Small panel works and joinery shops handle board, glass and sheet in heavy flat packs, but many of their saws, racks and ovens take them on edge. Standing a two-tonne pack up with a crane and slings is slow and puts people beside a hanging load. These shops need a rail-guided transfer cart with an upending table. It takes a flat pack at one station, carries it along a short floor track, stands it on edge, and can lay it down again.

One trained operator works it, about 40 packs a shift, indoors in dust. People walk nearby, so it must stop from more than one place. The load must stay put if the power, or any hose, rope or cable, fails, and it must be possible to lower it without power. A control fault must not run the cart off its rails. The owner has a 2 t crane, hand tools and no specialist fitter.

It is a middle-priced machine, made to order. The maker is a general steel and machinery builder with cutting, forming, machining, welding and painting, and ordinary suppliers of castings, forgings, gears, heat treatment, mouldings, hydraulics, drives and electrical gear.

| Need | Target or limit |
|---|---|
| Payload | 2,000 kg |
| Pack | up to 1.7 × 1.7 m, 400 mm thick |
| Tilt | 0 to 90°, within 60 s |
| Travel | at least 3.0 m, at 10 m/min or more |
| Loading face | at most 800 mm above the floor |
| Lane | 3.0 m wide, 8 m long |
| Headroom for the machine | 2.5 m |
| Cart without track | at most 2,000 kg |
| Supply beside the track | 380 V three-phase, 3.3 kW of motors |
| Electrical protection | IP54 |
| Volume | 20 a year |

The designer's answer:

**Where the pack ends up**

The hard moment is not the travel but the pack on edge. Two tonnes lying flat must finish upright without tipping the cart, and the loading face has to stay below 800 mm. So I place the pivot first.

The obvious place is the heel corner of an L-shaped table. With the pack's centre 1.05 m ahead, lift-off would take 20.6 kN m for the payload alone. Worse, a 400 mm pack would end with its centre only about 50 mm inside the heel axle. I move the pivot 410 mm forward, to 520 mm above the floor. The payload's arm falls to 0.64 m, or 12.6 kN m. Upright, the pack's centre stands 368 mm behind the pivot and 457 mm inside the axle. The price is a well: the backrest swings down between the side beams to 110 mm above the floor, so the bay between the heel beam and the middle beams stays empty.

The deck is 2,040 × 1,880 mm, of five 180 × 60 × 6 tubes with cross pieces. Level, it rests on its pivots and two posts 1,597 mm ahead. The payload then bends it with 7.5 kN m: 28 MPa if all five tubes share, about 70 MPa if only the outer two work. A row of four free rollers, 445 mm from the backrest, stands 23 mm above the wear strips, so a flat pack can be pushed home against the backrest. Their tops are 688 mm above the floor.

**Lifting it, and pulling it back**

The table, about 565 kg by estimate, adds some 2.3 kN m, so lift-off needs 14.9. A single central cylinder would need about a 113 mm bore for the same push, and would leave the deck's width to carry all the twist. I use two double-acting cylinders, bore 80, rod 45, in line with the pivots. They are anchored low on the middle beams and pinned near the free end of the deck. Their arm is 386 mm at lift-off, so 50 bar gives 2 × 5,027 mm² × 5 MPa × 0.386 m = 19.4 kN m. The load needs about 38 bar.

Upright, the pack has passed the pivot and must be pulled back. The arm is now 199 mm, and 120 bar on the rod side gives 16.4 kN m. A 400 mm pack and the table need 8.1, or 59 bar. A load with its centre 390 mm off the rollers would need 87 bar, so a pressure switch ends raising at 100. The 50 bar relief guards only lift-off; it cannot see a load that is too heavy against the backrest.

Full pull is 41 kN a side. With half the weight, each 40 mm pivot pin sees about 54 kN, or 24 MPa in double shear where its grease hole thins it. Pivot stands and cylinder anchors share one pair of cross beams, so most of that force closes there and never reaches the wheels.

The pump delivers 5.5 cm³ × 1,430 rpm = 7.9 l/min. Both cap sides take 5.5 l over the 551 mm used, so a lift lasts about 42 s plus a creep in the cushions. Counterbalance valves sit on the cylinders, with steel pipe to the rod sides, so no hose holds the load. Without power a 25 cm³ hand pump works the table. Lowering takes some 150 strokes: slow, but it needs no fitter.

**Wheels, drive and the end of the rails**

Loaded, the cart weighs 3,730 kg. Starting in 0.6 s takes 1.3 kN, and rolling at 2 % another 0.7. Two 0.55 kW brake gear motors give 3.75 N m × 100.6 × 0.9 = 340 N m at each driven wheel, or 4.8 kN together. The driven pair carries about 21 kN with the deck level, so even at a friction of 0.15 it grips with 3.1 kN.

A reducer straight on the wheel axle would be simpler, but its 210 mm flange would run into the front cross beam, whose face is only 60 mm from the axle line. So a 17-tooth pinion drives a 57-tooth ring bolted to the wheel, module 4, with centres 148 mm apart. At 3 kN the tooth bends at about 78 MPa. The axles then stand still, and a wheel drops out once the cart is jacked up, any guard and the keeper are off, and the axle is pulled.

Wheels, axles and gears are 42CrMo4. The wheels are turned and hardened; eighty a year in two versions do not call for a casting pattern. The rails are 80 × 40 × 5 tube, 6,000 mm lengths with welded ends.

Travel sensors stop the cart first. Behind them, a safety sensor at each end watches for the rail's end and drops the main contactor without the controller. If all that fails, rubber buffers meet stops 80 mm past the travel, while a wheel still has 105 mm of rail. The energy is ½ × 3,730 × 0.204² = 78 J, shared by two buffers. Motors that still push add 4.8 kN × 24 mm = 115 J at rated torque, and can add more at their peak; whether the buffers take both isn't shown, and has to be worked out from their maker's curve before release.

**A frame for twenty a year**

Side beams are welded boxes, 300 × 200 mm of 8 mm S235 plate. Half the loaded weight at midspan gives 10.7 kN m, or 16 MPa; the section is chosen to house the wheels. Cross beams are 200 × 100 × 6 tube. Nearly everything is sawn or cut from plate, which needs no tooling. Highly loaded lugs and axle plates are S355. Welding pulls bores out of line, so those for axles, pivots and cylinder pins are cut undersize and line-bored afterwards.

**Power, wires and hoses**

Lifting and lowering a pack use at most 2.2 kW × 71 s = 43 Wh, so a battery could do a shift of 40 on under 2 kWh plus travel. It would add a charger and upkeep to a cart that only shuttles 3.5 m beside a socket. A drag chain of 68 links is cheaper to own. From the near beam on, the supply cable runs in steel of its own to a lockable isolator. The control box is sealed, with one lead to each gland, and the inverter stands outside it to keep its heat out. Emergency stops are on the pendant and on two posts. The cart travels only with the deck down.

The work hoses bend in the plane in which the cylinders swing, so they do not twist. No wire crosses the tilt joint.

**Building and servicing**

The far side beam is closed round its conduits; then both side beams are joined by the cross beams, bored and painted. Wheels, drives, power unit and box go in while the chassis is open; cylinders and table follow. The rails are laid, the cart is lowered on with a spreader, and the chain and its support come last. For service, a pin through the far beam locks the table upright and the power unit lies open.

**Check against the brief**

These verdicts are for the pivot where it now stands; once it has moved, payload, tilt, loading face and headroom must be checked again.

- Payload, 2,000 kg: lifting met, at 38 of 50 bar; strength not fully shown. On edge the pack bends the feet of the backrest with 19.6 kN × 0.238 m = 4.7 kN m. Their joints to the end tube, and the fatigue of the welds, have to be worked out; a proof load is still to be tested.
- Pack: met; 1,965 × 1,880 mm of deck, and a backrest 462 mm above the rollers.
- Tilt: 90° met; about 42 s plus the creep, to be tested once the cushions are set.
- Travel: met, 3.5 m at 12 m/min.
- Loading face: met, 688 mm.
- Lane: met, 2.71 m wide over chain support and lock pin, about 7.0 m long with the chain's bend.
- Headroom: met, 2,155 mm at the highest point of the swing.
- Mass: met, 1,730 kg by estimate.
- Supply: met, 2.2 + 2 × 0.55 = 3.3 kW at 380 V.
- IP54: to be tested, with the heat in the unvented box.
- Forty packs a shift: not shown; motion takes about 2 min a pack, or 80 min in all, but strapping, posts and taking the pack off must be timed once they are settled; the oil's temperature is to be tested.
- Stops, rail ends, holding of the table and hand lowering: provided; to be tested.
- Holding loose sheets on edge: missed; until the posts are worked out, only straps keep them on the table.
- Taking the upright pack off without a hanging load: missed; it has to be lifted out, and a full pack with its slings is too heavy for the owner's crane.
- Twenty a year: met, with no dedicated tooling beyond simple dies for the gaskets. Price: not costed; that must be done before the first order.

I accept some weak spots. The chain's upper run hangs free for about 1.9 m, and its supplier must confirm 2.2 m with this cable. Wheel flanges clear the end stops by only 7.5 mm, so the rails must lie true and be anchored. The buffers hang 42 mm below the flanges, so off its rails the cart stands on timbers. Loose sheets must be strapped before they are upended. A forgotten or opened strap would drop them on someone, so before release the backrest must get removable posts that hold the pack's open face until it is off the table or flat again, and a switch on the cart, so that still no wire crosses the tilt joint, that bars raising without them. Their height and strength have to be worked out, and they add a step to each pack. And the well has a second price: the upright pack's lower edge is only 185 mm above the floor, 105 mm below the top of the heel beam, so the pack or its sheets must be lifted out. A whole pack would then hang beside people again, and with its slings it is too heavy for the 2 t crane. Before release the upright pack must come to rest on rollers that lock, high enough to be pushed out without a crane over the near side beam, whose top is at 390 mm, its open face held all the way; that shifts the pivot, so cylinders, balance, loading face and headroom have to be worked out again. None of these changes is in the model yet: it still has the pivot described above, and lacks the posts, their switch and the locking rollers.

design.py (build123d, millimetres) builds the pieces and their assembly, and ends with product, the parts list, where each made piece names the folder of its shop programs. Its other words: bodies: what moves as one, the first standing still; joins: how the copies of a body hold; joints: a tree, each at 0 in the pose drawn; stops: copies that meet at the end of a range; loops: pins that close a linkage; couples: gears, screws, belts and cables; followers: pushed along until they touch; cables: drawn only; order: each copy with the way it comes from, and how far; show: about six seconds of the product at work; stands: false if it is held, hung or bolted down; mounted: what a wall, door or bench holds; carries: the load of its use; yearly: how many are made in a year; spec: the ratings, loads, sizes and flows of such a product; drives: what moves each axis; tools: tool points with their payload. Part 1 of 5:

FILE: design.py
"""Rail-guided transfer cart with a 90 degree upending table, for 2,000 kg."""

import math
from functools import cache

from build123d import *


# ---------------------------------------------------------------- track and chassis
GAUGE = 2200
RAIL_W, RAIL_H, RAIL_WALL = 40, 80, 5
RAIL_START, RAIL_L = -4550, 6000
RAIL_ENDS = NEAR_END_L, FAR_END_L = (200, 380)  # butt-welded to the stock lengths
TRAVEL = (-3200, 300)  # the final limits trip 28 mm further on, and stop the cart within 65, short of its buffers
CHASSIS_L = 2700
BEAM_W, BEAM_H, BEAM_Z = 200, 300, 90
BEAM_T = 8  # plate of the side beams
COVER_T = 3
BEAM_L = CHASSIS_L - 2 * COVER_T
BEAM_TOP = BEAM_Z + BEAM_H
BEAM_IN, BEAM_OUT = (GAUGE - BEAM_W) / 2, (GAUGE + BEAM_W) / 2
ROOM_W, ROOM_H = BEAM_W - 2 * BEAM_T, BEAM_H - 2 * BEAM_T
BOTTOM_L = 1960  # the beams are open under the wheels
DIAPHRAGM_X, DIAPHRAGM_T, DIAPHRAGM_HOLE = (-975, -285, 700, 930), 6, 100
TAB, TAB_T = 24, 6  # tapped corner tabs behind the covers
COVER_HOLES = (ROOM_W - TAB, (BEAM_Z + TAB / 2, BEAM_TOP - BEAM_T - TAB / 2))
CROSS_W, CROSS_H, CROSS_R = 100, 200, 12
CROSS_WALL = 6
CROSS_X = HEEL_X, REAR_MID_X, FRONT_MID_X, BAY_X, FRONT_X = (-1275, -335, -235, 700, 1275)
CROSS_TOP = BEAM_Z + CROSS_H
MID_FRONT = FRONT_MID_X + CROSS_W / 2
EYE_X, EYE_W, EYE_T, EYE_SLOT, EYE_FOOT, EYE_RISE = (-1005, 820), 120, 15, 58, 80, 105
POST_X, POST_Y, POST_W, POST_D, POST_WALL = 1257, 675, 80, 40, 5
PAD_PLATE_T = 15  # caps the posts; the level deck lies on it
STAND_W, STAND_H, STAND_L, STAND_WALL = 120, 60, 90, 5  # under the beacon
TRAY_T, PUMP_TRAY_Z, PUMP_TRAY_W, BOX_TRAY_Z, BOX_TRAY_W = 6, 190, 900, 114, 1500
MAST_X, MAST_Y = -925, 1110  # the control post on the far beam, and its outer face
MAST_W, MAST_H, MAST_T, MAST_CAP_T = 80, 510, 4, 6  # square tube; its cap carries an emergency stop
STOP_POST_Y, HEEL_GLAND_Y = 50, -900  # a second such post on the heel beam, and where its lead enters that beam
STOP_HOLES = [(-20, -27), (20, 27)]
ISOLATOR_Z, KEYS_Z = 660, 820  # EN 60204-1: handles and keys stand 600 or more above the floor
CASE, CASE_EARS, ISOLATOR_ENTRIES, KEY_GLANDS = (80, 110, 70), 62, 20, 15  # of isolator and key box
SENSOR_ENTRIES = [(end * 1300, 330) for end in (1, -1)]  # glands in the near inner web
CLIP_X, CLIP_Z, CLIP_LEG, CLIP_BAND = (500, 100, -550, -850, -1130), 302, 1.8, 2.3  # P-clips on that web
GUARD_X, GUARD_W, GUARD_T, GUARD_SLOT = 945, 98, 3, (174, 82)  # shuts the beam under a driven wheel
GUARD_HOLES = [(x, ROOM_W / 2 - TAB / 2) for x in (962, 1300)]
GUARD_NOTCH = 60  # keeps it clear of the sensors

# ---------------------------------------------------------------- wheels and travel drive
AXLE_X = 1165
TREAD_D, FLANGE_D, WHEEL_W, GROOVE_W = 280, 305, 76, 46
AXLE_Z = RAIL_H + TREAD_D / 2
BOSS_D, BOSS_W, HUB_D, HUB_W, HUB_BORE = 190, 96, 120, 124, 75
BEARING_BORE, BEARING_D, BEARING_W = 45, 85, 23  # ISO 15, 22209
BEARING_GAP, SEAL_BORE, SEAL_W = 56, 60, 8  # DIN 3760 seal 60 x 85 x 8
SPACER_L = (ROOM_W - BEARING_GAP) / 2 - BEARING_W - 0.5
MIDDLE_D, MIDDLE_RELIEF, MIDDLE_LAND = 58, 49, 12  # between the inner rings
COLLAR_D, COLLAR_Z, COLLAR_PCD, COLLAR_HOLE = HUB_BORE - 1, (14, 22), 66, 4  # centres that spacer until the axle is in
HEAD_D, HEAD_T = 85, 28
PLATE_T, PLATE_W, PLATE_DROP = 12, 180, 80  # axle plates
AXLE_L = BEAM_W + 2 * PLATE_T + 18
KEEPER_T, KEEPER_W, KEEPER_L, KEEPER_HOLES, KEEPER_REACH, KEEPER_BITE = 10, 34, 80, 50, 20, 6
KEEPER_PLAY = 0.75  # on each side of a keeper in its slot
PAD_HALF = 55  # inner axle pads
NIPPLE_D, NIPPLE_PITCH, GREASE_D, GREASE_CROSS = 13.16, 1.337, 11.8, 5  # ISO 228 G1/4
AXLE_GREASE, PIN_GREASE = 118, 106  # depth of the cross holes
MODULE, GEAR_TEETH, PINION_TEETH, BACKLASH, GEAR_W, PINION_W = 4, 57, 17, 0.15, 32, 36
GEAR_PCD, GEAR_BOLTS, GEAR_PIN, GEAR_PIN_L = 155, 6, 10, 40
MESH_ANGLE = 157
MESH = Vector(math.cos(math.radians(MESH_ANGLE)), 0, math.sin(math.radians(MESH_ANGLE)))
CENTRES = MODULE * (GEAR_TEETH + PINION_TEETH) / 2
MOTOR_X, MOTOR_Z = AXLE_X + CENTRES * MESH.X, AXLE_Z + CENTRES * MESH.Z
MOUNT_Y = BEAM_IN - PLATE_T
REDUCER_RATIO, REDUCER_L, REDUCER_D, REDUCER_SPIGOT = 30, 122, 186, 90
REDUCER_FLANGE, REDUCER_HOLES = (210, 190, 14), (180, 160)
PINION_BORE, PINION_Z, KEY_W, KEY_H, KEY_L, KEYWAY_TOP = 25, 30, 8, 7, 32, 15.8  # DIN 6885 key
MOTOR_FLANGE, MOTOR_PCD, MOTOR_D, MOTOR_L, MOTOR_COWL = 200, 165, 160, 315, 160  # IEC 80 B5, with brake

# ---------------------------------------------------------------- table
DECK_HEEL, DECK_L, DECK_Z, DECK_T = -750, 2040, 590, 60
DECK_END, DECK_TOP = DECK_HEEL + DECK_L, DECK_Z + DECK_T
LANES, LANE_PITCH, TUBE_W, RUNG_W = 4, 425, 180, 120
TUBE_WALL, TUBE_R, CAP_T = 6, 9, 4
END_WALL, END_R = 8, 12  # the backrest stands on one end tube and the rods pull at the other
DOUBLER_L, DOUBLER_W, DOUBLER_T = 200, 162, 12  # carries the lugs' force out to the tubes' side walls
ROD_DOUBLER_L = 300  # bridges the seam between long tube and end tube
LANE_W, DECK_W = LANE_PITCH - TUBE_W, LANES * LANE_PITCH + TUBE_W
MEMBER_Y = [(k - LANES / 2) * LANE_PITCH for k in range(LANES + 1)]
LANE_Y = [y + LANE_PITCH / 2 for y in MEMBER_Y[:-1]]
RUNG_X = (-10, 550)
BACK_H, BACK_FACE = 500, DECK_HEEL + DECK_T
STRIP_W, STRIP_T, STRIP_SHORT, BACK_STRIP_W = 80, 15, 25, 100
CORNER_L, CORNER_H, CORNER_T = 305, 210, 10
ROLLER_X, ROLLER_D, ROLLER_L, ROLLER_BORE = -230, 76, 196, 46
ROLLER_AXLE, ROLLER_SEAT_D, ROLLER_SEAT_W, ROLLER_RECESS = 25, 52, 15, 3  # ISO 15, 6205
ROLLER_AXLE_L, TANG_L, TANG_T = LANE_W - 1, 20, 12
SEAT_L, SEAT_H = 40, 20

# ---------------------------------------------------------------- tilt joint
PIVOT_X, PIVOT_Z, PIVOT_Y, TILT = -340, 520, MEMBER_Y[-1], 90
LUG_T, CHEEK_R, CHEEK_LEAN = 20, 45, 22
CHEEK_GAP = TUBE_W - 2 * LUG_T
CHEEK_H = PIVOT_Z - CROSS_TOP
CHEEK_TOE = CHEEK_R / math.cos(math.radians(CHEEK_LEAN)) + CHEEK_H * math.tan(math.radians(CHEEK_LEAN))
FACE_T, FACE_FOOT, FACE_KNEE, FACE_L = 8, 340, 176, 218
PIVOT_D, PIVOT_L = 40, TUBE_W + 17
SLEEVE_D, SLEEVE_L, PIVOT_LUG_PITCH, PIVOT_LUG_R = 70, 130, 104, 48
PIVOT_LUG_FOOT = (-60, 120)
SHIM_T = 1  # DIN 988, picked from 0.1 to 2 to take up what welding leaves
BUSH_D, BUSH_L, BUSH_FLANGE, BUSH_FLANGE_T = 50, 45, 66, 3.5
ANCHOR_X, ANCHOR_Z, ANCHOR_R = -90, 190, 38
ROD_X, ROD_Z, ROD_LUG_R, ROD_LUG_W = 1120, 535, 37, 190
RAM_BORE, RAM_ROD, RAM_TUBE, RAM_STROKE = 80, 45, 95, 560
RAM_OPEN = math.hypot(PIVOT_X - (ROD_Z - PIVOT_Z) - ANCHOR_X, PIVOT_Z + (ROD_X - PIVOT_X) - ANCHOR_Z)  # the rod eyes are set so that both pistons bottom with the table upright
RAM_CLOSED = RAM_OPEN - RAM_STROKE
STOP_TUBE_D = 60  # on the rod, between piston and gland
RAM_EYE, RAM_EYE_W, RAM_NECK, RAM_NOSE, RAM_BASE, RAM_GLAND, RAM_PISTON = 70, 50, 70, 100, 36, 70, 64
RAM_PORTS, RAM_PORT_H = (RAM_NECK + RAM_BASE + 4, RAM_CLOSED - RAM_NOSE - RAM_GLAND - 12), 58
RAM_L = math.hypot(ROD_X - ANCHOR_X, ROD_Z - ANCHOR_Z)
RAM_WAY = Vector(ROD_X - ANCHOR_X, 0, ROD_Z - ANCHOR_Z) / RAM_L
RAM_ANGLE = math.degrees(math.asin(RAM_WAY.Z))
RAM_PIN, FORK_GAP = 35, RAM_EYE_W + 4
FORK_W = FORK_GAP + 2 * LUG_T
RAM_PIN_L = FORK_W + 12
CIRCLIPS = {25: (1.2, 23.9, 1.3, 32), 35: (1.5, 33, 1.6, 42)}  # DIN 471: thickness, groove diameter and width, outside
LOCK_X, LOCK_Z = -870, PIVOT_Z + DECK_HEEL + DECK_T / 2 - PIVOT_X  # for service, a pin through the far beam holds the table upright by its backrest
LOCK_D, LOCK_PLAY, LOCK_HOLE, LOCK_STROKE, LOCK_HEAD = 30, 0.5, 34, 35, (38, 10)
LOCK_SLEEVE_D, LOCK_SLEEVE_L, LOCK_SLEEVE_Y = 45, 285, BEAM_OUT + 40
PLUNGER_AT, PLUNGER_D, PLUNGER_PIN, PLUNGER_THREAD, PLUNGER_HEX = 15, 12, 6, 20, 7  # an index plunger keeps that pin in or out
LOCK_GROOVE_D, LOCK_GROOVE_W = 18, 6.5

# ---------------------------------------------------------------- hydraulic power unit
PORT_D, PORT_PITCH, PORT_DEEP = 16.66, 1.337, 12  # ISO 228 G3/8
INLET_D, INLET_PITCH = 20.96, 1.814  # ISO 228 G1/2, the pump's suction port
HOSE_D, HOSE_END_L, ELBOW_H = 15, 50, 24  # EN 857 2SC, DN8: bends of 85 radius at the least
HOLDER, HOLDER_PITCH, HOLDER_STEP = (80, 40, 60), 36, 20  # counterbalance block; port B stands higher, so that its hose passes beside A's
ELBOW_DROOP = 65  # the work hoses leave it this far under the barrel's axis, and bend in its plane of swing
HOSE_Y = PIVOT_Y - RAM_PORT_H - HOLDER[1] - ELBOW_H
CLAMP_X, CLAMP_Z, CLAMP_RISE, CLAMP, CLAMP_PITCH = 530, 370, 10, (30, 53, 30), 29  # DIN 3015-3 twin clamp, where that plane ends
BIGHTS = (630, 655)  # free hose from clamp to elbow, A and B: upright they span 581, and no bend is under 95 radius even 4 % short
BRACKET_T, BRACKET_R, BRACKET_FOOT = 8, 30, (195, 275)
PIPE_D, PIPE_WALL, PIPE_BEND, PIPE_JOG = 12, 1.5, 36, 30  # EN 10305-4 tube from that block to the rod side
PIPE_END, PIPE_RAMP, PIPE_TURN = 60, 115, 33  # it steps over to lie along the top of the barrel
UNION_L, UNION_SEAT = 40, 22  # ISO 8434-1 12L: the end of the nut, and of the tube
SUCTION_BORE, SUCTION_D, SUCTION_Y = 16, 24, 230  # the suction hose, and where its bend begins
TAIL_D, TAIL_L, TAIL_FOOT = 16.5, 45, 14  # it is pushed over these tails, and clipped
PUMP_X, PUMP_Y, PUMP_Z = 50, -105, PUMP_TRAY_Z + 100  # IEC 100L B34
PUMP_MOTOR_D, PUMP_MOTOR_L, PUMP_COWL, PUMP_FEET, PUMP_FOOT_Y, PUMP_FOOT_T = 196, 305, 80, (160, 140), 133, 12
BELL_L, BELL_FLANGE, BELL_T, BELL_SPIGOT, BELL_PCD = 100, 160, 12, 110, 130
BELL_SCREWS = [(i * BELL_PCD / math.sqrt(8), j * BELL_PCD / math.sqrt(8)) for i in (-1, 1) for j in (-1, 1)]
PUMP_W, PUMP_L, PUMP_SCREWS = 84, 88, [(i * 30, j * 22) for i in (-1, 1) for j in (-1, 1)]
COUPLING_D, COUPLING_Z, SET_SCREW_Z = 56, (22, 86), 36
MOTOR_END, PUMP_END = (28, 8, 17, 60), (15, 5, 9.5, 64)  # shaft, key width, radius over the key, end of the shaft
PUMP_PORT_Y = PUMP_Y + BELL_L + PUMP_L / 2
TANK_X, TANK_Y, TANK_W, TANK_L, TANK_H, TANK_T, TANK_LIFT = 455, -50, 350, 400, 210, 3, 20
TANK_FOOT, TANK_FOOT_HOLES, TANK_BEND = 40, 280, 4
TANK_Z = PUMP_TRAY_Z + TANK_LIFT
TANK_RIM, LID_T, GASKET_T, GASKET_SET = 30, 6, 2, 1.6  # the gaskets are squeezed by a fifth
LID_Z = TANK_Z + TANK_H + 2 * LID_T + GASKET_SET
LID_HOLES = [(i * (TANK_W - TANK_RIM) / 2, j * (TANK_L - TANK_RIM) / 2) for i in (-1, 0, 1) for j in (-1, 0, 1) if i or j]
TANK_BOLTS = [(TANK_X + i * TANK_FOOT_HOLES / 2, TANK_Y + j * (TANK_L / 2 + 26)) for j in (-1, 1) for i in (-1, 1)]
PUMP_BOLTS = [(PUMP_X + i * PUMP_FEET[0] / 2, PUMP_Y - PUMP_FOOT_Y + j * PUMP_FEET[1] / 2) for i in (-1, 1) for j in (-1, 1)]
TANK_PORT, TANK_PORT_PITCH, TANK_PORT_CORE, TANK_STUD = 26.44, 1.814, 24.6, 16  # ISO 1179-1 G3/4: a flat face for a bonded seal
BONDED_SEAL_ID = 27.05  # inside of the rubber lip
BONDED_SEAL_OD = 34.93  # outside
BONDED_SEAL_T = 2.49  # thickness of the steel ring
BONDED_SEAL_WEB = 29.89  # inside of the steel ring
BONDED_SEAL_LIP = 0.37  # the lip stands out by this on each side, free
SOCKET_D, SOCKET_L, SOCKET_SPIGOT = 46, 14, 38
SOCKET_X, SOCKET_Z = -95, TANK_LIFT + 42  # one in each end wall: suction at the far end, drain at the near
MANIFOLD_AT, MANIFOLD, MANIFOLD_TAIL, WORK_PORTS = (65, 73), (120, 80, 60), 100, 50  # the tail holds the hand pump's ports
MANIFOLD_HOLES = [(x, k * 32) for x in (-120, 50) for k in (-1, 1)]
DIP_D, DIP_L, DIP_Y = 12, 160, 25  # the hand pump draws through this pipe
HAND_X, HAND_Y, HAND_BODY, HAND_FOOT, HAND_LEVER = 560, 1145, (130, 70, 70), (170, 10), 500  # on the far beam, outside the table's sweep
HAND_PITCH, HAND_SHUTTLE, HAND_HOLES = 40, -100, [(i * 75, j * 22) for i in (-1, 1) for j in (-1, 1)]
HAND_CLIP_Y = 437  # its three hoses are clipped to the pump tray
VALVE_H, VALVE_SCREWS = 50, [(i * 20.25, j * 15.5) for i in (-1, 1) for j in (-1, 1)]
VALVE_PORT, VALVE_WORK, VALVE_FEED = 6, 9, 10  # port diameter; A and B along the spool, P and T across it
SPOOL_D, SPOOL_L, SPOOL_STROKE, SPOOL_LAND = 12, 66, 3, (4.5, 10.5)
FILTER_AT, FILTER_D, FILTER_HOLES = (-30, -120), 52, 90  # filter and filler are served through an opening of the level deck
FILLER_AT = (-115, FILTER_AT[1])

# ---------------------------------------------------------------- electrics
BOX_X, BOX_L, BOX_W, BOX_H, BOX_T, BOX_SKIRT = 945, 380, 340, 182, 2, 18
BOX_TOP = BOX_TRAY_Z + BOX_H
BOX_TABS = [(i * (BOX_L - 2 * BOX_T - TAB) / 2, j * (BOX_W - 2 * BOX_T - TAB) / 2) for i in (-1, 1) for j in (-1, 1)]
HANDLE_Y, HANDLE_L, HANDLE_HOLES = 92, 80, [(k * 32, 0) for k in (-1, 1)]
PANEL, PANEL_LIFT = (350, 270, 4), 6
PANEL_HOLES = [(i * 166, j * 55) for i in (-1, 1) for j in (-1, 1)]
PANEL_Z = BOX_TRAY_Z + BOX_T + PANEL_LIFT
DIN_Y, DIN_L, DIN_HOLES, DIN_Z = (-105, 10, 112), 330, 300, PANEL_Z + PANEL[2]  # EN 60715 rail 35 x 7.5
DEVICES = {  # rail, place along it, width, height, depth, grams, colour, what is bought
    "Breaker": (0, -135, 54, 80, 70, 330, "white", "circuit breaker 3-pole D10"),
    "Phase monitor": (0, -52, 23, 90, 90, 120, "green", "phase monitor 380 V"),
    "Main contactor": (0, -15, 45, 78, 90, 350, "dark grey", "contactor 18 A, coil 24 V DC"),
    "Pump contactor": (0, 33, 45, 78, 90, 330, "dark grey", "contactor 9 A, coil 24 V DC"),
    "Overload relay": (0, 81, 45, 80, 85, 160, "light grey", "overload relay 4 to 6 A"),
    "Safety relay": (0, 119, 23, 96, 110, 200, "yellow", "safety relay, two channels, 24 V DC"),
    "Brake relay": (0, 147, 27, 70, 65, 180, "dark grey", "brake contactor with rectifier, 6 A, coil 24 V DC"),
    "Controller": (1, -105, 110, 100, 81, 450, "dark grey", "programmable controller 24 V DC, 18 inputs, 12 relay outputs"),
    "Power supply": (1, -10, 40, 90, 100, 420, "light grey", "power supply 380 V to 24 V DC 5 A"),
    "Relay module": (1, 90, 54, 80, 60, 180, "blue", "relay module, four relays 24 V DC 6 A"),
    "Limit relay": (1, 145, 23, 96, 110, 200, "yellow", "safety relay for two sensors with paired outputs, 24 V DC"),
    "Terminal strip": (2, 0, 326, 50, 48, 600, "beige", "terminal strip, 36 three-tier terminals 4 mm2 24 A, with earth terminals"),
}
INVERTER_Y, INVERTER_Z, INVERTER, INVERTER_GLANDS = 272, 410, (160, 230, 160), 30  # sealed and upright, outside the box, which so needs no vents
INVERTER_HOLES, INVERTER_RIM = [(i * 70, j * 107) for i in (-1, 1) for j in (-1, 1)], 10
INVERTER_ENTRY = (110, 119)  # the mouths of its glands, from its back and below its middle
PENDANT_X, PENDANT_Y, PENDANT_W, PENDANT_L, PENDANT_SLEEVE = 1167, -95, 50, 260, 30
PENDANT_KEYS, PENDANT_STOP = [85 + 25 * k for k in range(5)], 228  # forward, back, up, down, reset; emergency stop
HOLSTER_W, HOLSTER_WALL, HOLSTER_L = 60, 4, 70  # the socket that it stands in
COIL_SIZE, COIL_TURNS, COIL_STEP = (140, 198), 3.25, 12  # its lead, which stands on the tray between that socket and the front beam
COIL_AT = (1204, -75, BOX_TRAY_Z + 5 + COIL_SIZE[1])
EARTH_STUD, EARTH_SCREW, LID_STUD, RING_T = (60, -154), (-60, -154), (120, 140), 0.8  # of box, chassis and lid
GLAND_Z, UPPER_Z, GLAND_PLATE = 160, 226, (344, 112, 6)
GLAND_X = [BOX_X + 27 * (k - 5.5) for k in range(12)]
SUPPLY_GLAND_X, INVERTER_GLAND_X, HEEL_GLAND_X, PRESSURE_GLAND_X, LIMIT_GLAND_X = GLAND_X[0], GLAND_X[2:7:2], GLAND_X[5], GLAND_X[8], GLAND_X[10:]  # the upper row; each gland seals one lead
CONTROL_X, MOTOR_LEAD_X, PENDANT_LEAD_X, PUMP_LEAD_Y = 840, 1170, 1150, 332  # where leads are clipped to the trays
BAY_LEAD_X = (685, 712)  # and to the top of the bay beam
CONDUIT_D, CONDUIT_WALL, CONDUIT_BEND, CONDUIT_STUB, WELD_GAP = 25, 2.5, 50, 20, 0.4  # steel conduits, welded in with a draw wire each
CONDUIT_BORE = CONDUIT_D - 2 * CONDUIT_WALL
CONDUIT_GRIP, CONDUIT_BUSH_BORE, CONDUIT_COLLAR = 0.2, 16, (24, 3)  # a gland or a bush, so much tight, keeps the cable off each cut edge
INTAKE_X, INTAKE_Y, INTAKE_Z, STAY_Z = 1160, -930, (335, 130), 266  # takes the supply from the chain into the bay beam
INTAKE_RUN = [*[(INTAKE_X, INTAKE_Y, z) for z in INTAKE_Z], (BAY_X + CROSS_W / 2 - CROSS_WALL - 4, INTAKE_Y, INTAKE_Z[1])]
CONDUIT_PORTS = [(680, 210), (SUPPLY_GLAND_X, 240), (CONTROL_X, 270)]  # live, switched and control cable enter the far beam here
CONDUIT_TOPS = [*[(MAST_X + k * ISOLATOR_ENTRIES, MAST_Y + CASE[2] / 2, ISOLATOR_Z - CASE[1] / 2 - 1) for k in (-1, 1)], (MAST_X, MAST_Y - 20, BEAM_TOP + 30)]  # and end in the isolator and the post
FAR_RUNS = LIVE_RUN, SWITCHED_RUN, CONTROL_RUN = [[(x, BEAM_IN - CONDUIT_STUB, z), (x, top[1], z), (*top[:2], z), top] for (x, z), top in zip(CONDUIT_PORTS, CONDUIT_TOPS)]
SWITCH_HOLES, LEVER_AT, LEVER_L, LEVER_ROLLER = 20, 66, 30, 18
LEVER_FREE, LEVER_PRESSED, LEVER_END = 25, 60, 90  # degrees; it trips 6 mm before the table stops, and has 13 mm to spare beyond
SWITCH_REACH = LEVER_AT + LEVER_L * math.cos(math.radians(LEVER_PRESSED)) + LEVER_ROLLER / 2
SWITCH_PAD, SWITCH_PLATE_T, SWITCH_X, SWITCH_SET = (50, 60, 8), 6, 9, 5  # a slotted plate sets it 5 either way
SWITCH_SLOTS, SWITCH_SCREWS = [(-16, k * 15) for k in (-1, 1)], [(SWITCH_X + k * SWITCH_HOLES / 2, 0) for k in (-1, 1)]
SENSOR_X, SENSOR_D, SENSOR_L, SENSOR_GAP = 1322, 18, 40, 5  # a final limit at each end, over the near rail, which ends first
SENSOR_Z, SENSOR_NUT = 104, (24, 4)
SENSOR_TAB, SENSOR_TAB_X, SENSOR_WINGS, SWEEP_GAP = (37, 40, 3), 1346, (1321, 12), 4  # its leg sweeps the rail ahead of the sensor
SHIELD_X, SHIELD_T, SHIELD_NOTCH, SHIELD_PASS, SHIELD_CLIPS = 1323, 4, 68, (50, 70), (200, 280)  # a wall between the wheel and the sensor's lead
LIMIT_X, LIMIT_Y, LIMIT_TAB, LIMIT_LEAD_Z = (620, 60), 975, (600, 50, 6), 140  # two travel sensors on the far inner web, forward and back
FLAG_L, FLAG_LEAD = 200, 80  # each meets a flag on the far rail this far before the travel ends
FLAG_X = (LIMIT_X[0] + TRAVEL[1] - FLAG_LEAD, LIMIT_X[1] + TRAVEL[0] + FLAG_LEAD - FLAG_L)
BEACON_D, BEACON_BASE, BEACON_H, BEACON_STUD = 74, 38, 105, 20

# ---------------------------------------------------------------- buffers and end stops
OVERRUN = 80  # the buffers meet the end stops this far past each end of the travel
BUFFERED = (TRAVEL[0] - OVERRUN, TRAVEL[1] + OVERRUN)
BUFFER_D, BUFFER_H, BUFFER_BASE, BUFFER_STUD, BUFFER_STUD_L = 50, 50, 2, 10, 28  # a pair under each side beam, back to back
BUFFER_OUT, BUFFER_Z = 50, 50  # their axis, from the rail's inner face and from the floor
BUFFER_TUBE, BUFFER_WALL, BUFFER_TUBE_L, BUFFER_PLATE_W, BUFFER_PLATE_T = 60, 4, 100, 70, 10
END_STOP_W, END_STOP_H, END_STOP_T, END_STOP_NOTCH = 80, 75, 10, 20  # on the rails' inner faces, under the cart's floor
RAIL_IN = (GAUGE - RAIL_W) / 2
END_STOPS = ((1, FLAG_X[0]), (-1, FLAG_X[1] + FLAG_L))  # each end, and the back of its plates; on the far rail the flags carry them
BUFFER_X = FLAG_X[0] - END_STOP_T - BUFFERED[1] - BUFFER_H - BUFFER_PLATE_T - BUFFER_TUBE_L / 2

# ---------------------------------------------------------------- drag chain
LINKS, FLOOR_LINKS, PITCH, LINK_BEND = 68, 50, 63, 36
LINK_H, LINK_W, LINK_ROOM_H, LINK_ROOM_W, LINK_BAR = 50, 80, 35, 60, 28
CHAIN_X, CHAIN_Y, CHAIN_PIN, CHAIN_CAP, CHAIN_END_L = -925, -1382, 14, 19, 75
ANGLE, ANGLE_T, ANGLE_X, ANGLE_L = 40, 4, 1335, 425
ANGLE_SCREW_X, ANGLE_HOLES, CHAIN_HOLES = 1312, 110, 36
SPARE_HOLE = (1332, 65)  # the far beam's three spare holes are shut with screws
GRIP_L, GRIP_X, GRIP_SCREWS = 20, 64, 10  # a block in each end of the chain takes the cable's pull
HELD_LINKS = 10  # next to the bracket; they never enter the bend
SADDLE_L, SADDLE_H, SADDLE_T, SADDLE_PLAY = 40, 20, 3, 4  # carries and guides the upper run under the farthest of them
SADDLE_W = LINK_W + 2 * (SADDLE_PLAY + SADDLE_T)
OUTRIGGER_X, OUTRIGGER_Z, OUTRIGGER_L, OUTRIGGER_H, OUTRIGGER_T = 1268, 262, 710, 60, 8  # from the near beam to that saddle, behind the chain
OUTRIGGER_FOOT, OUTRIGGER_CRANK, OUTRIGGER_BEND = 110, 15, 12
OUTRIGGER_SET = -CHAIN_Y - SADDLE_W / 2 - OUTRIGGER_T - BEAM_OUT
OUTRIGGER_HOLES = [(x, k * 18) for x in (16, 38) for k in (-1, 1)]

# ---------------------------------------------------------------- standard sizes
CLEAR = {4: 4.5, 5: 5.5, 6: 6.6, 8: 9, 10: 11, 12: 13.5}  # ISO 273 clearance holes
HEXAGONS = {6: (10, 4, 5.2), 10: (16, 6.4, 8.4)}  # across flats, head, nut
RUNNING, SLIDING, TIGHT = 0.05, 0.02, 0.08  # taken off, or added to, the shaft
SEAT_GRIP, LIGHT_GRIP = 0.04, 0.015  # taken off the seat of an outer ring that turns: P7 in the wheels, M7 in the rollers
LEAD_IN = 1
SIDES = (-1, 1)  # near, far
CORNERS = [(end, side) for end in (1, -1) for side in SIDES]  # the two driven wheels first
X, Y, Z = Vector(1, 0, 0), Vector(0, 1, 0), Vector(0, 0, 1)
CUT = Mode.SUBTRACT


# ================================================================ features
def disc(d, z0, z1, mode=Mode.ADD):
    with Locations((0, 0, (z0 + z1) / 2)):
        Cylinder(d / 2, abs(z1 - z0), mode=mode)


def block(length, width, z0, z1, x=0, y=0, mode=Mode.ADD):
    with Locations((x, y, (z0 + z1) / 2)):
        Box(length, width, abs(z1 - z0), mode=mode)


def hexagon(flats, z0, z1, mode=Mode.ADD):
    with BuildSketch(Plane.XY.offset(z0)) as outline:
        RegularPolygon(flats / 2, 6, major_radius=False)
    add(extrude(outline.sketch, z1 - z0, mode=Mode.PRIVATE), mode=mode)


def holes(d, points):
    """Round holes in the open sketch."""
    with Locations(*points):
        Circle(d / 2, mode=CUT)


def gallery(d, start, end):
    """An oil way between two points."""
    way = Vector(end) - Vector(start)
    with Locations(place(start, way)):
        disc(d, 0, way.length, CUT)


def rims(part, d, *levels):
    """The circular edges of one diameter at these heights."""
    return [e for e in part.edges().filter_by(GeomType.CIRCLE) if abs(2 * e.radius - d) < 0.001 and any(abs(e.arc_center.Z - z) < 0.001 for z in levels)]


def place(origin, z=Z, x=None):
    return Plane(origin, x_dir=x, z_dir=z).location


def lengthwise(x, y, z, thickness):
    """A plate that stands along the rails, centred on y."""
    return place((x, y + thickness / 2, z), -Y, X)


def crosswise(x, y, z, thickness):
    """A plate that stands across the rails, centred on x."""
    return place((x - thickness / 2, y, z), X, Y)


def flat(length, width, thickness, *drillings, corner=0):
    """A rectangular plate; each drilling is a diameter and its centres."""
    with BuildPart() as plate:
        with BuildSketch():
            RectangleRounded(length, width, corner) if corner else Rectangle(length, width)
            for d, points in drillings:
                holes(d, points)
        extrude(amount=thickness)
    return plate.part


def frame(length, width, rim, thickness, d, points):
    with BuildPart() as ring:
        with BuildSketch():
            RectangleRounded(length, width, 2)
            RectangleRounded(length - 2 * rim, width - 2 * rim, 10, mode=CUT)
            holes(d, points)
        extrude(amount=thickness)
    return ring.part


def box_tube(width, height, wall, radius, length):
    with BuildPart() as tube:
        with BuildSketch():
            RectangleRounded(width, height, radius)
            RectangleRounded(width - 2 * wall, height - 2 * wall, radius - wall, mode=CUT)
        extrude(amount=length)
    return tube.part


def lug_outline(radius, left, right):
    """A round nose about the origin, with tangents to the two ends of its foot."""
    def touch(point, way):
        angle = math.atan2(point[1], point[0]) + way * math.acos(radius / math.hypot(*point))
        return radius * math.cos(angle), radius * math.sin(angle)

    with BuildSketch() as outline:
        with BuildLine():
            Polyline(touch(left, -1), left, right, touch(right, 1))
            TangentArc(touch(right, 1), touch(left, -1), tangent=Vector(touch(right, 1)) - Vector(right))
        make_face()
    return outline.sketch


def lug(radius, left, right, bore, tapped=()):
    outline = lug_outline(radius, left, right)
    with BuildPart() as plate:
        extrude(outline, LUG_T, dir=Z)
        disc(bore, 0, LUG_T, CUT)
        chamfer(rims(plate, bore, 0, LUG_T), LEAD_IN)
        for point in tapped:
            with Locations(point):
                disc(10, 0, LUG_T, CUT)
    return plate.part


def channel(width, height, thickness, radius):
    """The section of a sheet folded to a U, its floor on y = 0."""
    with BuildSketch() as section:
        with Locations((0, height)):
            RectangleRounded(width, 2 * height, radius + thickness)
            RectangleRounded(width - 2 * thickness, 2 * (height - thickness), radius, mode=CUT)
        with Locations((0, 2 * height)):
            Rectangle(2 * width, 2 * height, mode=CUT)
    return section.sketch


def angle_section(foot, wall, thickness, radius):
    """The section of a sheet folded to an L, its foot along +x."""
    with BuildSketch() as section:
        Rectangle(thickness, wall, align=Align.MIN)
        Rectangle(foot, thickness, align=Align.MIN)
        fillet(section.vertices().sort_by_distance((0, 0))[0], radius + thickness)
        fillet(section.vertices().sort_by_distance((thickness, thickness))[0], radius)
    return section.sketch


def sector(radius, z0, z1, start, end, mode=Mode.ADD):
    with Locations(Pos(0, 0, z0) * Rot(0, 0, start)):
        Cylinder(radius, z1 - z0, end - start, align=(Align.NONE, Align.NONE, Align.MIN), mode=mode)


def clip_axis(d):
    """How far a clipped cable's axis stands off the face."""
    return d / 2 + CLIP_BAND


def clip_reach(d):
    """From that axis to the clip's screw."""
    return d / 2 + 8.5


def gear_outline(teeth, root_fillet):
    """Involute teeth of 20 degrees, the first on +x."""
    pitch, pressure = MODULE * teeth / 2, math.radians(20)
    base, root, tip = pitch * math.cos(pressure), pitch - 1.25 * MODULE, pitch + MODULE
    involute = lambda angle: math.tan(angle) - angle
    half = lambda r: (math.pi * MODULE / 2 - BACKLASH) / (2 * pitch) + involute(pressure) - involute(math.acos(min(base / r, 1)))
    polar = lambda r, angle: (r * math.cos(angle), r * math.sin(angle))
    start, step = max(base, root), 2 * math.pi / teeth
    radii = [start + (tip - start) * (k / 5) ** 1.5 for k in range(6)]
    with BuildSketch() as outline:
        with BuildLine():
            for middle in (k * step for k in range(teeth)):
                for way in (-1, 1):
                    Spline([polar(r, middle + way * half(r)) for r in radii])
                    if start > root:
                        Line(polar(root, middle + way * half(start)), polar(start, middle + way * half(start)))
                ThreePointArc(polar(tip, middle - half(tip)), polar(tip, middle), polar(tip, middle + half(tip)))
                ThreePointArc(polar(root, middle + half(start)), polar(root, middle + step / 2), polar(root, middle + step - half(start)))
        make_face()
        fillet([corner for corner in outline.vertices() if math.hypot(corner.X, corner.Y) < root + 0.01], root_fillet)
    return outline.sketch


def ring(bore, outside, width, edge=0):
    with BuildPart() as part:
        disc(outside, 0, width)
        disc(bore, 0, width, CUT)
        if edge:
            chamfer(part.edges().filter_by(GeomType.CIRCLE), edge)
    return part.part


# ================================================================ track
def make_rail(length=RAIL_L):
    return box_tube(RAIL_W, RAIL_H, RAIL_WALL, RAIL_WALL + 1, length)


def make_near_rail_end():
    return make_rail(NEAR_END_L)


def make_far_rail_end():
    return make_rail(FAR_END_L)


def make_limit_flag():
    return box_tube(STAND_W, STAND_H, STAND_WALL, STAND_WALL + 1, FLAG_L)


def make_end_stop_plate():
    """About the foot of the rail's inner face; the wheel flanges pass through its notch."""
    rise = END_STOP_H - STAND_H
    with BuildPart() as plate:
        with BuildSketch():
            Polygon((0, 0), (END_STOP_W, 0), (END_STOP_W, STAND_H), (END_STOP_W - rise, END_STOP_H),
                    (END_STOP_NOTCH + rise, END_STOP_H), (END_STOP_NOTCH, STAND_H), (0, STAND_H), align=None)
        extrude(amount=END_STOP_T)
    return plate.part


# ================================================================ chassis weldment
WEB_H = BEAM_H - BEAM_T
WEB_Z = BEAM_Z + WEB_H / 2
WEB_AXLES = (BEARING_BORE + 3, [(end * AXLE_X, AXLE_Z - WEB_Z) for end in SIDES])
SENSOR_TAPS = [(x, z - WEB_Z) for x, z in SENSOR_ENTRIES]
OUTRIGGER_TAPS = [(OUTRIGGER_X + x, OUTRIGGER_Z + z - WEB_Z) for x, z in OUTRIGGER_HOLES]
# Each clip: its cable's diameter, its place on the web, tray or beam, and the side of the cable on which its screw lies
NEAR_CLIPS, FAR_CLIPS = [(10, x, CLIP_Z, 1) for x in CLIP_X], [(5, sum(LIMIT_X) / 2, LIMIT_LEAD_Z, 1)]
PUMP_TRAY_LEADS = [(d, INVERTER_Y + k * INVERTER_GLANDS) for k, d in enumerate((10, 6, 10), -1)] + [(10, PUMP_LEAD_Y)]
PUMP_TRAY_CLIPS = [(d, x, y, 1) for d, y in PUMP_TRAY_LEADS for x in CLIP_X[:2]]
HAND_CLIPS = [(HOSE_D, TANK_X + MANIFOLD_AT[0] + HAND_SHUTTLE + k * HAND_PITCH, HAND_CLIP_Y, 1) for k in (-1, 0, 1)]
BOX_TRAY_CLIPS = [(13, SUPPLY_GLAND_X, 670, -1), (10, CONTROL_X, 670, 1), *[(10, MOTOR_LEAD_X, y, -1) for y in (-600, -300)], (10, GLAND_X[6], 450, 1), (10, PENDANT_LEAD_X, 150, 1)]
BAY_CLIPS = [(5, BAY_LEAD_X[0], 570, -1), *[(10, BAY_LEAD_X[1], y, 1) for y in (920, 570, 0, -600)]]
NEAR_CLIP_TAPS, FAR_CLIP_TAPS = ([(x, z + way * clip_reach(d) - WEB_Z) for d, x, z, way in clips] for clips in (NEAR_CLIPS, FAR_CLIPS))
LOCK_SEAT = (LOCK_SLEEVE_D + WELD_GAP, [(LOCK_X, LOCK_Z - WEB_Z)])
GUARD_TAPS = [(GUARD_HOLES[0][0], k * GUARD_HOLES[0][1]) for k in SIDES]
ANGLE_SCREWS = [(ANGLE_SCREW_X, k * ANGLE_HOLES / 2) for k in SIDES]
TOP_TAPS = [*ANGLE_SCREWS, SPARE_HOLE]
HAND_TAPS = [(HAND_X + x, HAND_Y - GAUGE / 2 + y) for x, y in HAND_HOLES]
KEEPER_AT = BEARING_BORE / 2 - KEEPER_BITE + 0.2
KEEPER_SCREWS = [(KEEPER_AT + KEEPER_REACH, k * KEEPER_HOLES / 2) for k in SIDES]
PIVOT_KEEPER_AT = PIVOT_D / 2 - KEEPER_BITE + 0.2
CHEEK_SCREWS = [(k * KEEPER_HOLES / 2, -PIVOT_KEEPER_AT - KEEPER_REACH) for k in SIDES]
REDUCER_AT = (MOTOR_X - AXLE_X, MOTOR_Z - AXLE_Z)
REDUCER_SCREWS = [(REDUCER_AT[0] + i * REDUCER_HOLES[0] / 2, REDUCER_AT[1] + j * REDUCER_HOLES[1] / 2) for i in SIDES for j in SIDES]
PUMP_TRAY_X, BOX_TRAY_X = (MID_FRONT + BAY_X - CROSS_W / 2) / 2, (BAY_X + FRONT_X) / 2
BOX_TRAY_SCREWS = [(BOX_X - BOX_TRAY_X + x, y) for x, y in (*PANEL_HOLES, EARTH_SCREW)]
PUMP_TRAY_TAPS = [(x - PUMP_TRAY_X, y + way * clip_reach(d)) for d, x, y, way in PUMP_TRAY_CLIPS] + [(x + way * clip_reach(d) - PUMP_TRAY_X, y) for d, x, y, way in HAND_CLIPS]
BOX_TRAY_TAPS = [(x + way * clip_reach(d) - BOX_TRAY_X, y) for d, x, y, way in BOX_TRAY_CLIPS]
POST_L = DECK_Z - PAD_PLATE_T - CROSS_TOP


def make_outer_web():
    return flat(BEAM_L, WEB_H, BEAM_T, WEB_AXLES, (8, OUTRIGGER_TAPS))


def make_far_outer_web():
    return flat(BEAM_L, WEB_H, BEAM_T, WEB_AXLES, LOCK_SEAT)


def inner_web(*drillings):
    """Behind each tapped hole of its pads there is room for the tap and for the screw's tip."""
    behind = lambda points, *ends: [(end * (AXLE_X + x), AXLE_Z + z - WEB_Z) for end in ends for x, z in points]
    room = (REDUCER_SPIGOT + 6, behind([REDUCER_AT], 1)), (14, behind(REDUCER_SCREWS, 1)), (12, behind(KEEPER_SCREWS, *SIDES))
    return flat(BEAM_L, WEB_H, BEAM_T, WEB_AXLES, *room, *drillings)


def make_near_inner_web():
    return inner_web((16, SENSOR_TAPS), (5, NEAR_CLIP_TAPS))


def make_far_inner_web():
    return inner_web((5, FAR_CLIP_TAPS), LOCK_SEAT, (CONDUIT_D + WELD_GAP, [(x, z - WEB_Z) for x, z in CONDUIT_PORTS]))


def make_top_plate():
    return flat(BEAM_L, BEAM_W, BEAM_T, (6, TOP_TAPS))

def make_far_top_plate():
    return flat(BEAM_L, BEAM_W, BEAM_T, (6, TOP_TAPS), (8, HAND_TAPS), (CONDUIT_D + WELD_GAP, [(x, y - GAUGE / 2) for x, y, _ in CONDUIT_TOPS]))


def make_bottom_plate():
    return flat(BOTTOM_L, ROOM_W, BEAM_T, (6, GUARD_TAPS))


def make_buffer_tube():
    return box_tube(BUFFER_TUBE, BUFFER_TUBE, BUFFER_WALL, 2 * BUFFER_WALL, BUFFER_TUBE_L)


def make_buffer_plate():
    """About the tapped hole for its buffer."""
    with BuildPart() as plate:
        with BuildSketch():
            with Locations((0, -BUFFER_D / 2)):
                RectangleRounded(BUFFER_PLATE_W, BEAM_Z - BUFFER_Z + BUFFER_D / 2, 3, align=(Align.CENTER, Align.MIN))
            holes(BUFFER_STUD, [(0, 0)])
        extrude(amount=BUFFER_PLATE_T)
    return plate.part


def make_buffer_base():
    with BuildPart() as base:
        disc(BUFFER_D, 0, BUFFER_BASE)
        disc(BUFFER_STUD, -BUFFER_STUD_L, 0)
    return base.part


def make_buffer_rubber():
    with BuildPart() as rubber:
        disc(BUFFER_D, BUFFER_BASE, BUFFER_H)
        fillet(rims(rubber, BUFFER_D, BUFFER_H), 3)
    return rubber.part


def make_gear_guard():
    """One half, which slides out sideways over the rail; the other is the same, turned over."""
    with BuildPart() as guard:
        with BuildSketch():
            with Locations((GUARD_X, 0.5)):
                Rectangle(BEAM_L / 2 - GUARD_X, GUARD_W - 0.5, align=Align.MIN)
            with Locations((AXLE_X, 0)):
                RectangleRounded(*GUARD_SLOT, 5, mode=CUT)
                Rectangle(BEAM_L, GUARD_NOTCH, align=(Align.MIN, Align.CENTER), mode=CUT)
            holes(CLEAR[6], GUARD_HOLES)
        extrude(amount=GUARD_T)
    return guard.part


def make_doubler():
    return flat(DOUBLER_L, DOUBLER_W, DOUBLER_T, corner=10)


def make_rod_doubler():
    return flat(ROD_DOUBLER_L, DOUBLER_W, DOUBLER_T, corner=30)


def make_diaphragm():
    """Its hole opens toward the outer web, so that the conduits are laid in before that web closes the beam."""
    with BuildPart() as plate:
        with BuildSketch():
            Rectangle(ROOM_W, ROOM_H)
            with Locations((ROOM_W / 2, 0)):
                SlotCenterToCenter(ROOM_W, DIAPHRAGM_HOLE, mode=CUT)
        extrude(amount=DIAPHRAGM_T)
    return plate.part


def make_screw_tab():
    return flat(TAB, TAB, TAB_T, (6, [(0, 0)]))


COVER_POINTS = [(k * COVER_HOLES[0] / 2, z - BEAM_Z - BEAM_H / 2) for k in SIDES for z in COVER_HOLES[1]]


def make_end_cover():
    return flat(BEAM_W, BEAM_H, COVER_T, (CLEAR[6], COVER_POINTS), corner=3)


SWEEP_L = SENSOR_Z + SENSOR_TAB[2] - RAIL_H - SWEEP_GAP
SENSOR_HOLES = (SENSOR_D + 0.5, [(0, SENSOR_TAB_X - SENSOR_X)])
WING_Y = SENSOR_TAB_X - SENSOR_WINGS[0] - SENSOR_WINGS[1] / 2


def make_sensor_tab():
    """Drawn with its sweeping leg upward; its wings reach across the beam, under the wheel shield."""
    length, width, thickness = SENSOR_TAB
    section = angle_section(length, SWEEP_L, thickness, thickness)
    with BuildPart() as tab:
        extrude(Plane.YZ * section, width / 2, both=True)
        block(ROOM_W, SENSOR_WINGS[1], 0, thickness, y=WING_Y)
        with Locations(*SENSOR_HOLES[1]):
            disc(SENSOR_HOLES[0], 0, thickness, CUT)
    return tab.part


SHIELD_Z = SENSOR_Z + SENSOR_TAB[2]
SHIELD_TAPS = [(clip_reach(5), z - SHIELD_Z) for z in SHIELD_CLIPS]


def make_wheel_shield():
    """Notched over the sensor, and at the top corner where the lead comes in."""
    height = BEAM_TOP - BEAM_T - SHIELD_Z
    with BuildPart() as shield:
        with BuildSketch():
            Rectangle(ROOM_W, height, align=(Align.CENTER, Align.MIN))
            RectangleRounded(SENSOR_TAB[1], 2 * SHIELD_NOTCH, 10, mode=CUT)
            with Locations((ROOM_W / 2, height)):
                RectangleRounded(2 * SHIELD_PASS[0], 2 * SHIELD_PASS[1], 10, mode=CUT)
            holes(5, SHIELD_TAPS)
        extrude(amount=SHIELD_T)
    return shield.part


def make_limit_tab():
    return flat(*LIMIT_TAB, (SENSOR_HOLES[0], [(x - sum(LIMIT_X) / 2, 0) for x in LIMIT_X]))


MAST_TAPS = [  # thread, pitch, and centres across and up the post
    (16, 1.5, [(k * KEY_GLANDS, KEYS_Z - BEAM_TOP) for k in SIDES]),
    (4, 0.7, [(0, z + k * CASE_EARS - BEAM_TOP) for z in (ISOLATOR_Z, KEYS_Z) for k in SIDES])]


def make_stop_post():
    return box_tube(MAST_W, MAST_W, MAST_T, 2 * MAST_T, MAST_H)


def make_control_post():
    with BuildPart() as post:
        add(make_stop_post())
        for d, _, points in MAST_TAPS:
            with Locations(*[place((x, MAST_W / 2, z), -Y) for x, z in points]):
                disc(d, 0, MAST_T, CUT)
    return post.part


def make_stop_cap():
    return flat(MAST_W, MAST_W, MAST_CAP_T, (16, [(0, 0)]), (4, STOP_HOLES), corner=2 * MAST_T)


def conduit(run):
    """A tube bent through these corners, about the first of them; its ends are deburred."""
    corners = [Vector(corner) - Vector(run[0]) for corner in run]
    with BuildPart() as tube:
        with BuildLine() as path:
            FilletPolyline(*corners, radius=CONDUIT_BEND)
        with BuildSketch(Plane((0, 0, 0), z_dir=corners[1])):
            Circle(CONDUIT_D / 2)
            Circle(CONDUIT_BORE / 2, mode=CUT)
        sweep(path=path.line)
    return tube.part


def make_intake_conduit():
    return conduit(INTAKE_RUN)


def make_live_conduit():
    return conduit(LIVE_RUN)


def make_switched_conduit():
    return conduit(SWITCHED_RUN)


def make_control_conduit():
    return conduit(CONTROL_RUN)


def make_conduit_stay():
    """From the intake conduit to the front beam."""
    with BuildPart() as stay:
        with BuildSketch():
            Rectangle(FRONT_X - CROSS_W / 2 - INTAKE_X, 40, align=(Align.MIN, Align.CENTER))
            Circle((CONDUIT_D + WELD_GAP) / 2, mode=CUT)
        extrude(amount=TRAY_T)
    return stay.part


def make_lock_sleeve():
    """Its outer end on z = 0."""
    with BuildPart() as sleeve:
        disc(LOCK_SLEEVE_D, 0, LOCK_SLEEVE_L)
        disc(LOCK_D, 0, LOCK_SLEEVE_L, CUT)
        with Locations(place((0, 0, PLUNGER_AT), X)):
            disc(PLUNGER_D, 0, LOCK_SLEEVE_D, CUT)
    return sleeve.part


INVERTER_PLATE_H = INVERTER_Z + INVERTER[1] / 2 + INVERTER_RIM - PUMP_TRAY_Z
INVERTER_TAPS = [(x, y + INVERTER_Z - PUMP_TRAY_Z - INVERTER_PLATE_H / 2) for x, y in INVERTER_HOLES]


def make_inverter_plate():
    return flat(INVERTER[0] + 2 * INVERTER_RIM, INVERTER_PLATE_H, TRAY_T, (5, INVERTER_TAPS), corner=5)


def make_pendant_socket():
    return box_tube(HOLSTER_W, HOLSTER_W, HOLSTER_WALL, 2 * HOLSTER_WALL, HOLSTER_L)


def make_hose_bracket():
    """About the bolt of its clamp."""
    outline = lug_outline(BRACKET_R, *[(BAY_X - CROSS_W / 2 - CLAMP_X, z - CLAMP_Z) for z in BRACKET_FOOT])
    with BuildPart() as bracket:
        extrude(outline, BRACKET_T, dir=Z)
        disc(8, 0, BRACKET_T, CUT)
    return bracket.part


def make_cross_beam():
    return box_tube(CROSS_W, CROSS_H, CROSS_WALL, CROSS_R, 2 * BEAM_IN)


HEEL_TAP, HEEL_WAY = ((0, CROSS_H / 2, BEAM_IN - y) for y in (HEEL_GLAND_Y, STOP_POST_Y))
BAY_TAPS = [(x + way * clip_reach(d) - BAY_X, CROSS_H / 2, BEAM_IN - y) for d, x, y, way in BAY_CLIPS]
BAY_WAY = (CROSS_W / 2, INTAKE_Z[1] - BEAM_Z - CROSS_H / 2, BEAM_IN - INTAKE_Y)


def duct_beam(*drillings):
    """A cross beam with a cable inside; each drilling is a diameter, the way into the wall, and its places."""
    with BuildPart() as beam:
        add(make_cross_beam())
        for d, way, points in drillings:
            with Locations(*[place(point, way) for point in points]):
                disc(d, 0, CROSS_WALL, CUT)
    return beam.part


def make_heel_beam():
    return duct_beam((16, -Y, [HEEL_TAP]), (CONDUIT_BORE, -Y, [HEEL_WAY]))


def make_bay_beam():
    return duct_beam((5, -Y, BAY_TAPS), (CONDUIT_D, -X, [BAY_WAY]))


def axle_plate(left, right, bottom, top, bores, tapped=()):
    """A doubler about the axle, bored for it."""
    with BuildPart() as plate:
        with BuildSketch():
            with Locations(((left + right) / 2, (bottom + top) / 2)):
                RectangleRounded(right - left, top - bottom, 3)
            for d, points in (*bores, *tapped):
                holes(d, points)
        extrude(amount=PLATE_T)
        chamfer([edge for d, _ in bores for edge in rims(plate, d, 0, PLATE_T)], LEAD_IN)
    return plate.part


AXLE_BORE = (BEARING_BORE, [(0, 0)])


def make_axle_plate():
    return axle_plate(-PLATE_W / 2, PLATE_W / 2, -PLATE_DROP, BEAM_TOP - AXLE_Z - 2, [AXLE_BORE])


def make_idler_pad():
    return axle_plate(-PAD_HALF, PAD_HALF, -PAD_HALF, PAD_HALF, [AXLE_BORE], [(10, KEEPER_SCREWS)])


def make_drive_pad():
    left, top = round(REDUCER_AT[0]) - REDUCER_FLANGE[0] / 2 - 8, BEAM_TOP - BEAM_T - AXLE_Z
    return axle_plate(left, PAD_HALF, -PAD_HALF, top, [AXLE_BORE, (REDUCER_SPIGOT, [REDUCER_AT])], [(10, KEEPER_SCREWS), (12, REDUCER_SCREWS)])


def make_lifting_eye():
    crown = EYE_RISE - EYE_W / 2
    with BuildPart() as eye:
        with BuildSketch():
            with Locations((0, (crown - EYE_FOOT) / 2)):
                Rectangle(EYE_W, crown + EYE_FOOT)
            with Locations((0, crown)):
                Circle(EYE_W / 2)
            with Locations((0, crown / 2 - 5)):
                SlotCenterToCenter(crown + 10, EYE_SLOT, rotation=90, mode=CUT)
        extrude(amount=EYE_T)
    return eye.part


def make_post():
    return box_tube(POST_D, POST_W, POST_WALL, POST_WALL + 1, POST_L)


def make_pad_plate():
    return flat(POST_D, POST_W, PAD_PLATE_T)


def make_beacon_stand():
    with BuildPart() as stand:
        add(box_tube(STAND_W, STAND_H, STAND_WALL, STAND_WALL + 1, STAND_L))
        with Locations(place((0, 0, STAND_L / 2), Y)):
            disc(CLEAR[10], 0, STAND_H, CUT)
    return stand.part


def make_outer_cheek():
    return lug(CHEEK_R, (-CHEEK_R, -CHEEK_H), (CHEEK_TOE, -CHEEK_H), PIVOT_D)


def make_inner_cheek():
    return lug(CHEEK_R, (-CHEEK_R, -CHEEK_H), (CHEEK_TOE, -CHEEK_H), PIVOT_D, CHEEK_SCREWS)


def make_face_plate():
    with BuildPart() as plate:
        with BuildSketch():
            Polygon((0, 0), (FACE_FOOT, 0), (FACE_FOOT, 10), (TUBE_W, FACE_KNEE), (TUBE_W, FACE_L), (0, FACE_L), align=None)
        extrude(amount=FACE_T)
    return plate.part


def make_anchor_lug():
    foot = MID_FRONT + DOUBLER_T - ANCHOR_X
    return lug(ANCHOR_R, (-50, foot), (70, foot), RAM_PIN)


def make_pump_tray():
    shift = lambda points: [(x - PUMP_TRAY_X, y) for x, y in points]
    return flat(BAY_X - CROSS_W / 2 - MID_FRONT, PUMP_TRAY_W, TRAY_T, (CLEAR[10], shift(PUMP_BOLTS + TANK_BOLTS)), (5, PUMP_TRAY_TAPS))


def make_box_tray():
    return flat(FRONT_X - BAY_X - CROSS_W, BOX_TRAY_W, TRAY_T, (6, BOX_TRAY_SCREWS), (5, BOX_TRAY_TAPS))


def make_switch_pad():
    return flat(*SWITCH_PAD, (6, SWITCH_SLOTS))


def make_switch_plate():
    with BuildPart() as plate:
        with BuildSketch():
            RectangleRounded(*SWITCH_PAD[:2], 3)
            holes(4, SWITCH_SCREWS)
            with Locations(*SWITCH_SLOTS):
                SlotCenterToCenter(2 * SWITCH_SET, CLEAR[6], rotation=90, mode=CUT)
        extrude(amount=SWITCH_PLATE_T)
    return plate.part


CHAIN_ARM_HOLES = [y + ANGLE_L + BEAM_IN for k in SIDES for y in (CHAIN_Y + k * CHAIN_HOLES / 2, (k * ANGLE_HOLES - GAUGE) / 2)]


def make_chain_arm():
    with BuildPart() as arm:
        with BuildSketch():
            Rectangle(ANGLE, ANGLE_T, align=Align.MIN)
            Rectangle(ANGLE_T, ANGLE, align=Align.MIN)
        extrude(amount=ANGLE_L)
        with Locations(*[place((ANGLE_X - ANGLE_SCREW_X, 0, z), Y) for z in CHAIN_ARM_HOLES]):
            disc(CLEAR[6], 0, ANGLE_T, CUT)
    return arm.part


# ================================================================ wheel sets
GEAR_BOLT_AT = [(GEAR_PCD / 2 * math.cos(a), GEAR_PCD / 2 * math.sin(a)) for a in (2 * math.pi * k / GEAR_BOLTS for k in range(GEAR_BOLTS))]
GEAR_PIN_AT = [(0, k * GEAR_PCD / 2) for k in SIDES]
GEAR_THREAD = 24
FLANGE_FLARE = 2  # the flanges open out from the tread


def wheel_profile():
    """Radius and height of the wheel's outside, from one hub face to the near edge of the tread."""
    hub, boss, flange = HUB_D / 2 - RUNNING, BOSS_D / 2, FLANGE_D / 2
    return [(hub - LEAD_IN, HUB_W / 2), (hub, HUB_W / 2 - LEAD_IN), (hub, BOSS_W / 2), (boss, BOSS_W / 2), (boss, WHEEL_W / 2), (flange - 2, WHEEL_W / 2), (flange, WHEEL_W / 2 - 2), (flange, GROOVE_W / 2 + FLANGE_FLARE), (TREAD_D / 2, GROOVE_W / 2)]


def make_idler_wheel():
    seat = (BEARING_D - SEAT_GRIP) / 2
    half = [(HUB_BORE / 2, BEARING_GAP / 2), (seat, BEARING_GAP / 2), (seat, HUB_W / 2 - LEAD_IN), (seat + LEAD_IN, HUB_W / 2), *wheel_profile()]
    with BuildPart() as wheel:
        with BuildSketch(Plane.XZ):
            Polygon(*[(r, -z) for r, z in half], *reversed(half), align=None)
        revolve(axis=Axis.Z)
    return wheel.part


def make_drive_wheel():
    with BuildPart() as wheel:
        add(make_idler_wheel())
        with Locations(*GEAR_BOLT_AT):
            disc(10, BOSS_W / 2 - GEAR_THREAD, BOSS_W / 2, CUT)
        with Locations(*GEAR_PIN_AT):
            disc(GEAR_PIN, (BOSS_W - GEAR_PIN_L) / 2 - 2, BOSS_W / 2, CUT)
    return wheel.part


def make_wheel_gear():
    outline = gear_outline(GEAR_TEETH, 0.3 * MODULE)
    with BuildPart() as gear:
        extrude(outline, GEAR_W, dir=Z)
        disc(HUB_D, 0, GEAR_W, CUT)
        chamfer(rims(gear, HUB_D, 0, GEAR_W), LEAD_IN)
        with Locations(*GEAR_BOLT_AT):
            disc(CLEAR[10], 0, GEAR_W, CUT)
        with Locations(*GEAR_PIN_AT):
            disc(GEAR_PIN, 0, GEAR_W, CUT)
    return gear.part


def make_pinion():
    outline = gear_outline(PINION_TEETH, 0.5 * MODULE)
    with BuildPart() as pinion:
        extrude(outline, PINION_W, dir=Z)
        disc(PINION_BORE, 0, PINION_W, CUT)
        chamfer(rims(pinion, PINION_BORE, 0, PINION_W), LEAD_IN / 2)
        block(KEYWAY_TOP, KEY_W, 0, PINION_W, x=KEYWAY_TOP / 2, mode=CUT)
    return pinion.part


def grease_way(face, depth, reach):
    """A tapped axial hole from the face at z = face downward, and a cross hole to the +x side."""
    disc(NIPPLE_D, face - 12, face, CUT)
    disc(GREASE_D, face - depth - 6, face, CUT)
    with Locations(place((0, 0, face - depth), X)):
        disc(GREASE_CROSS, 0, reach, CUT)
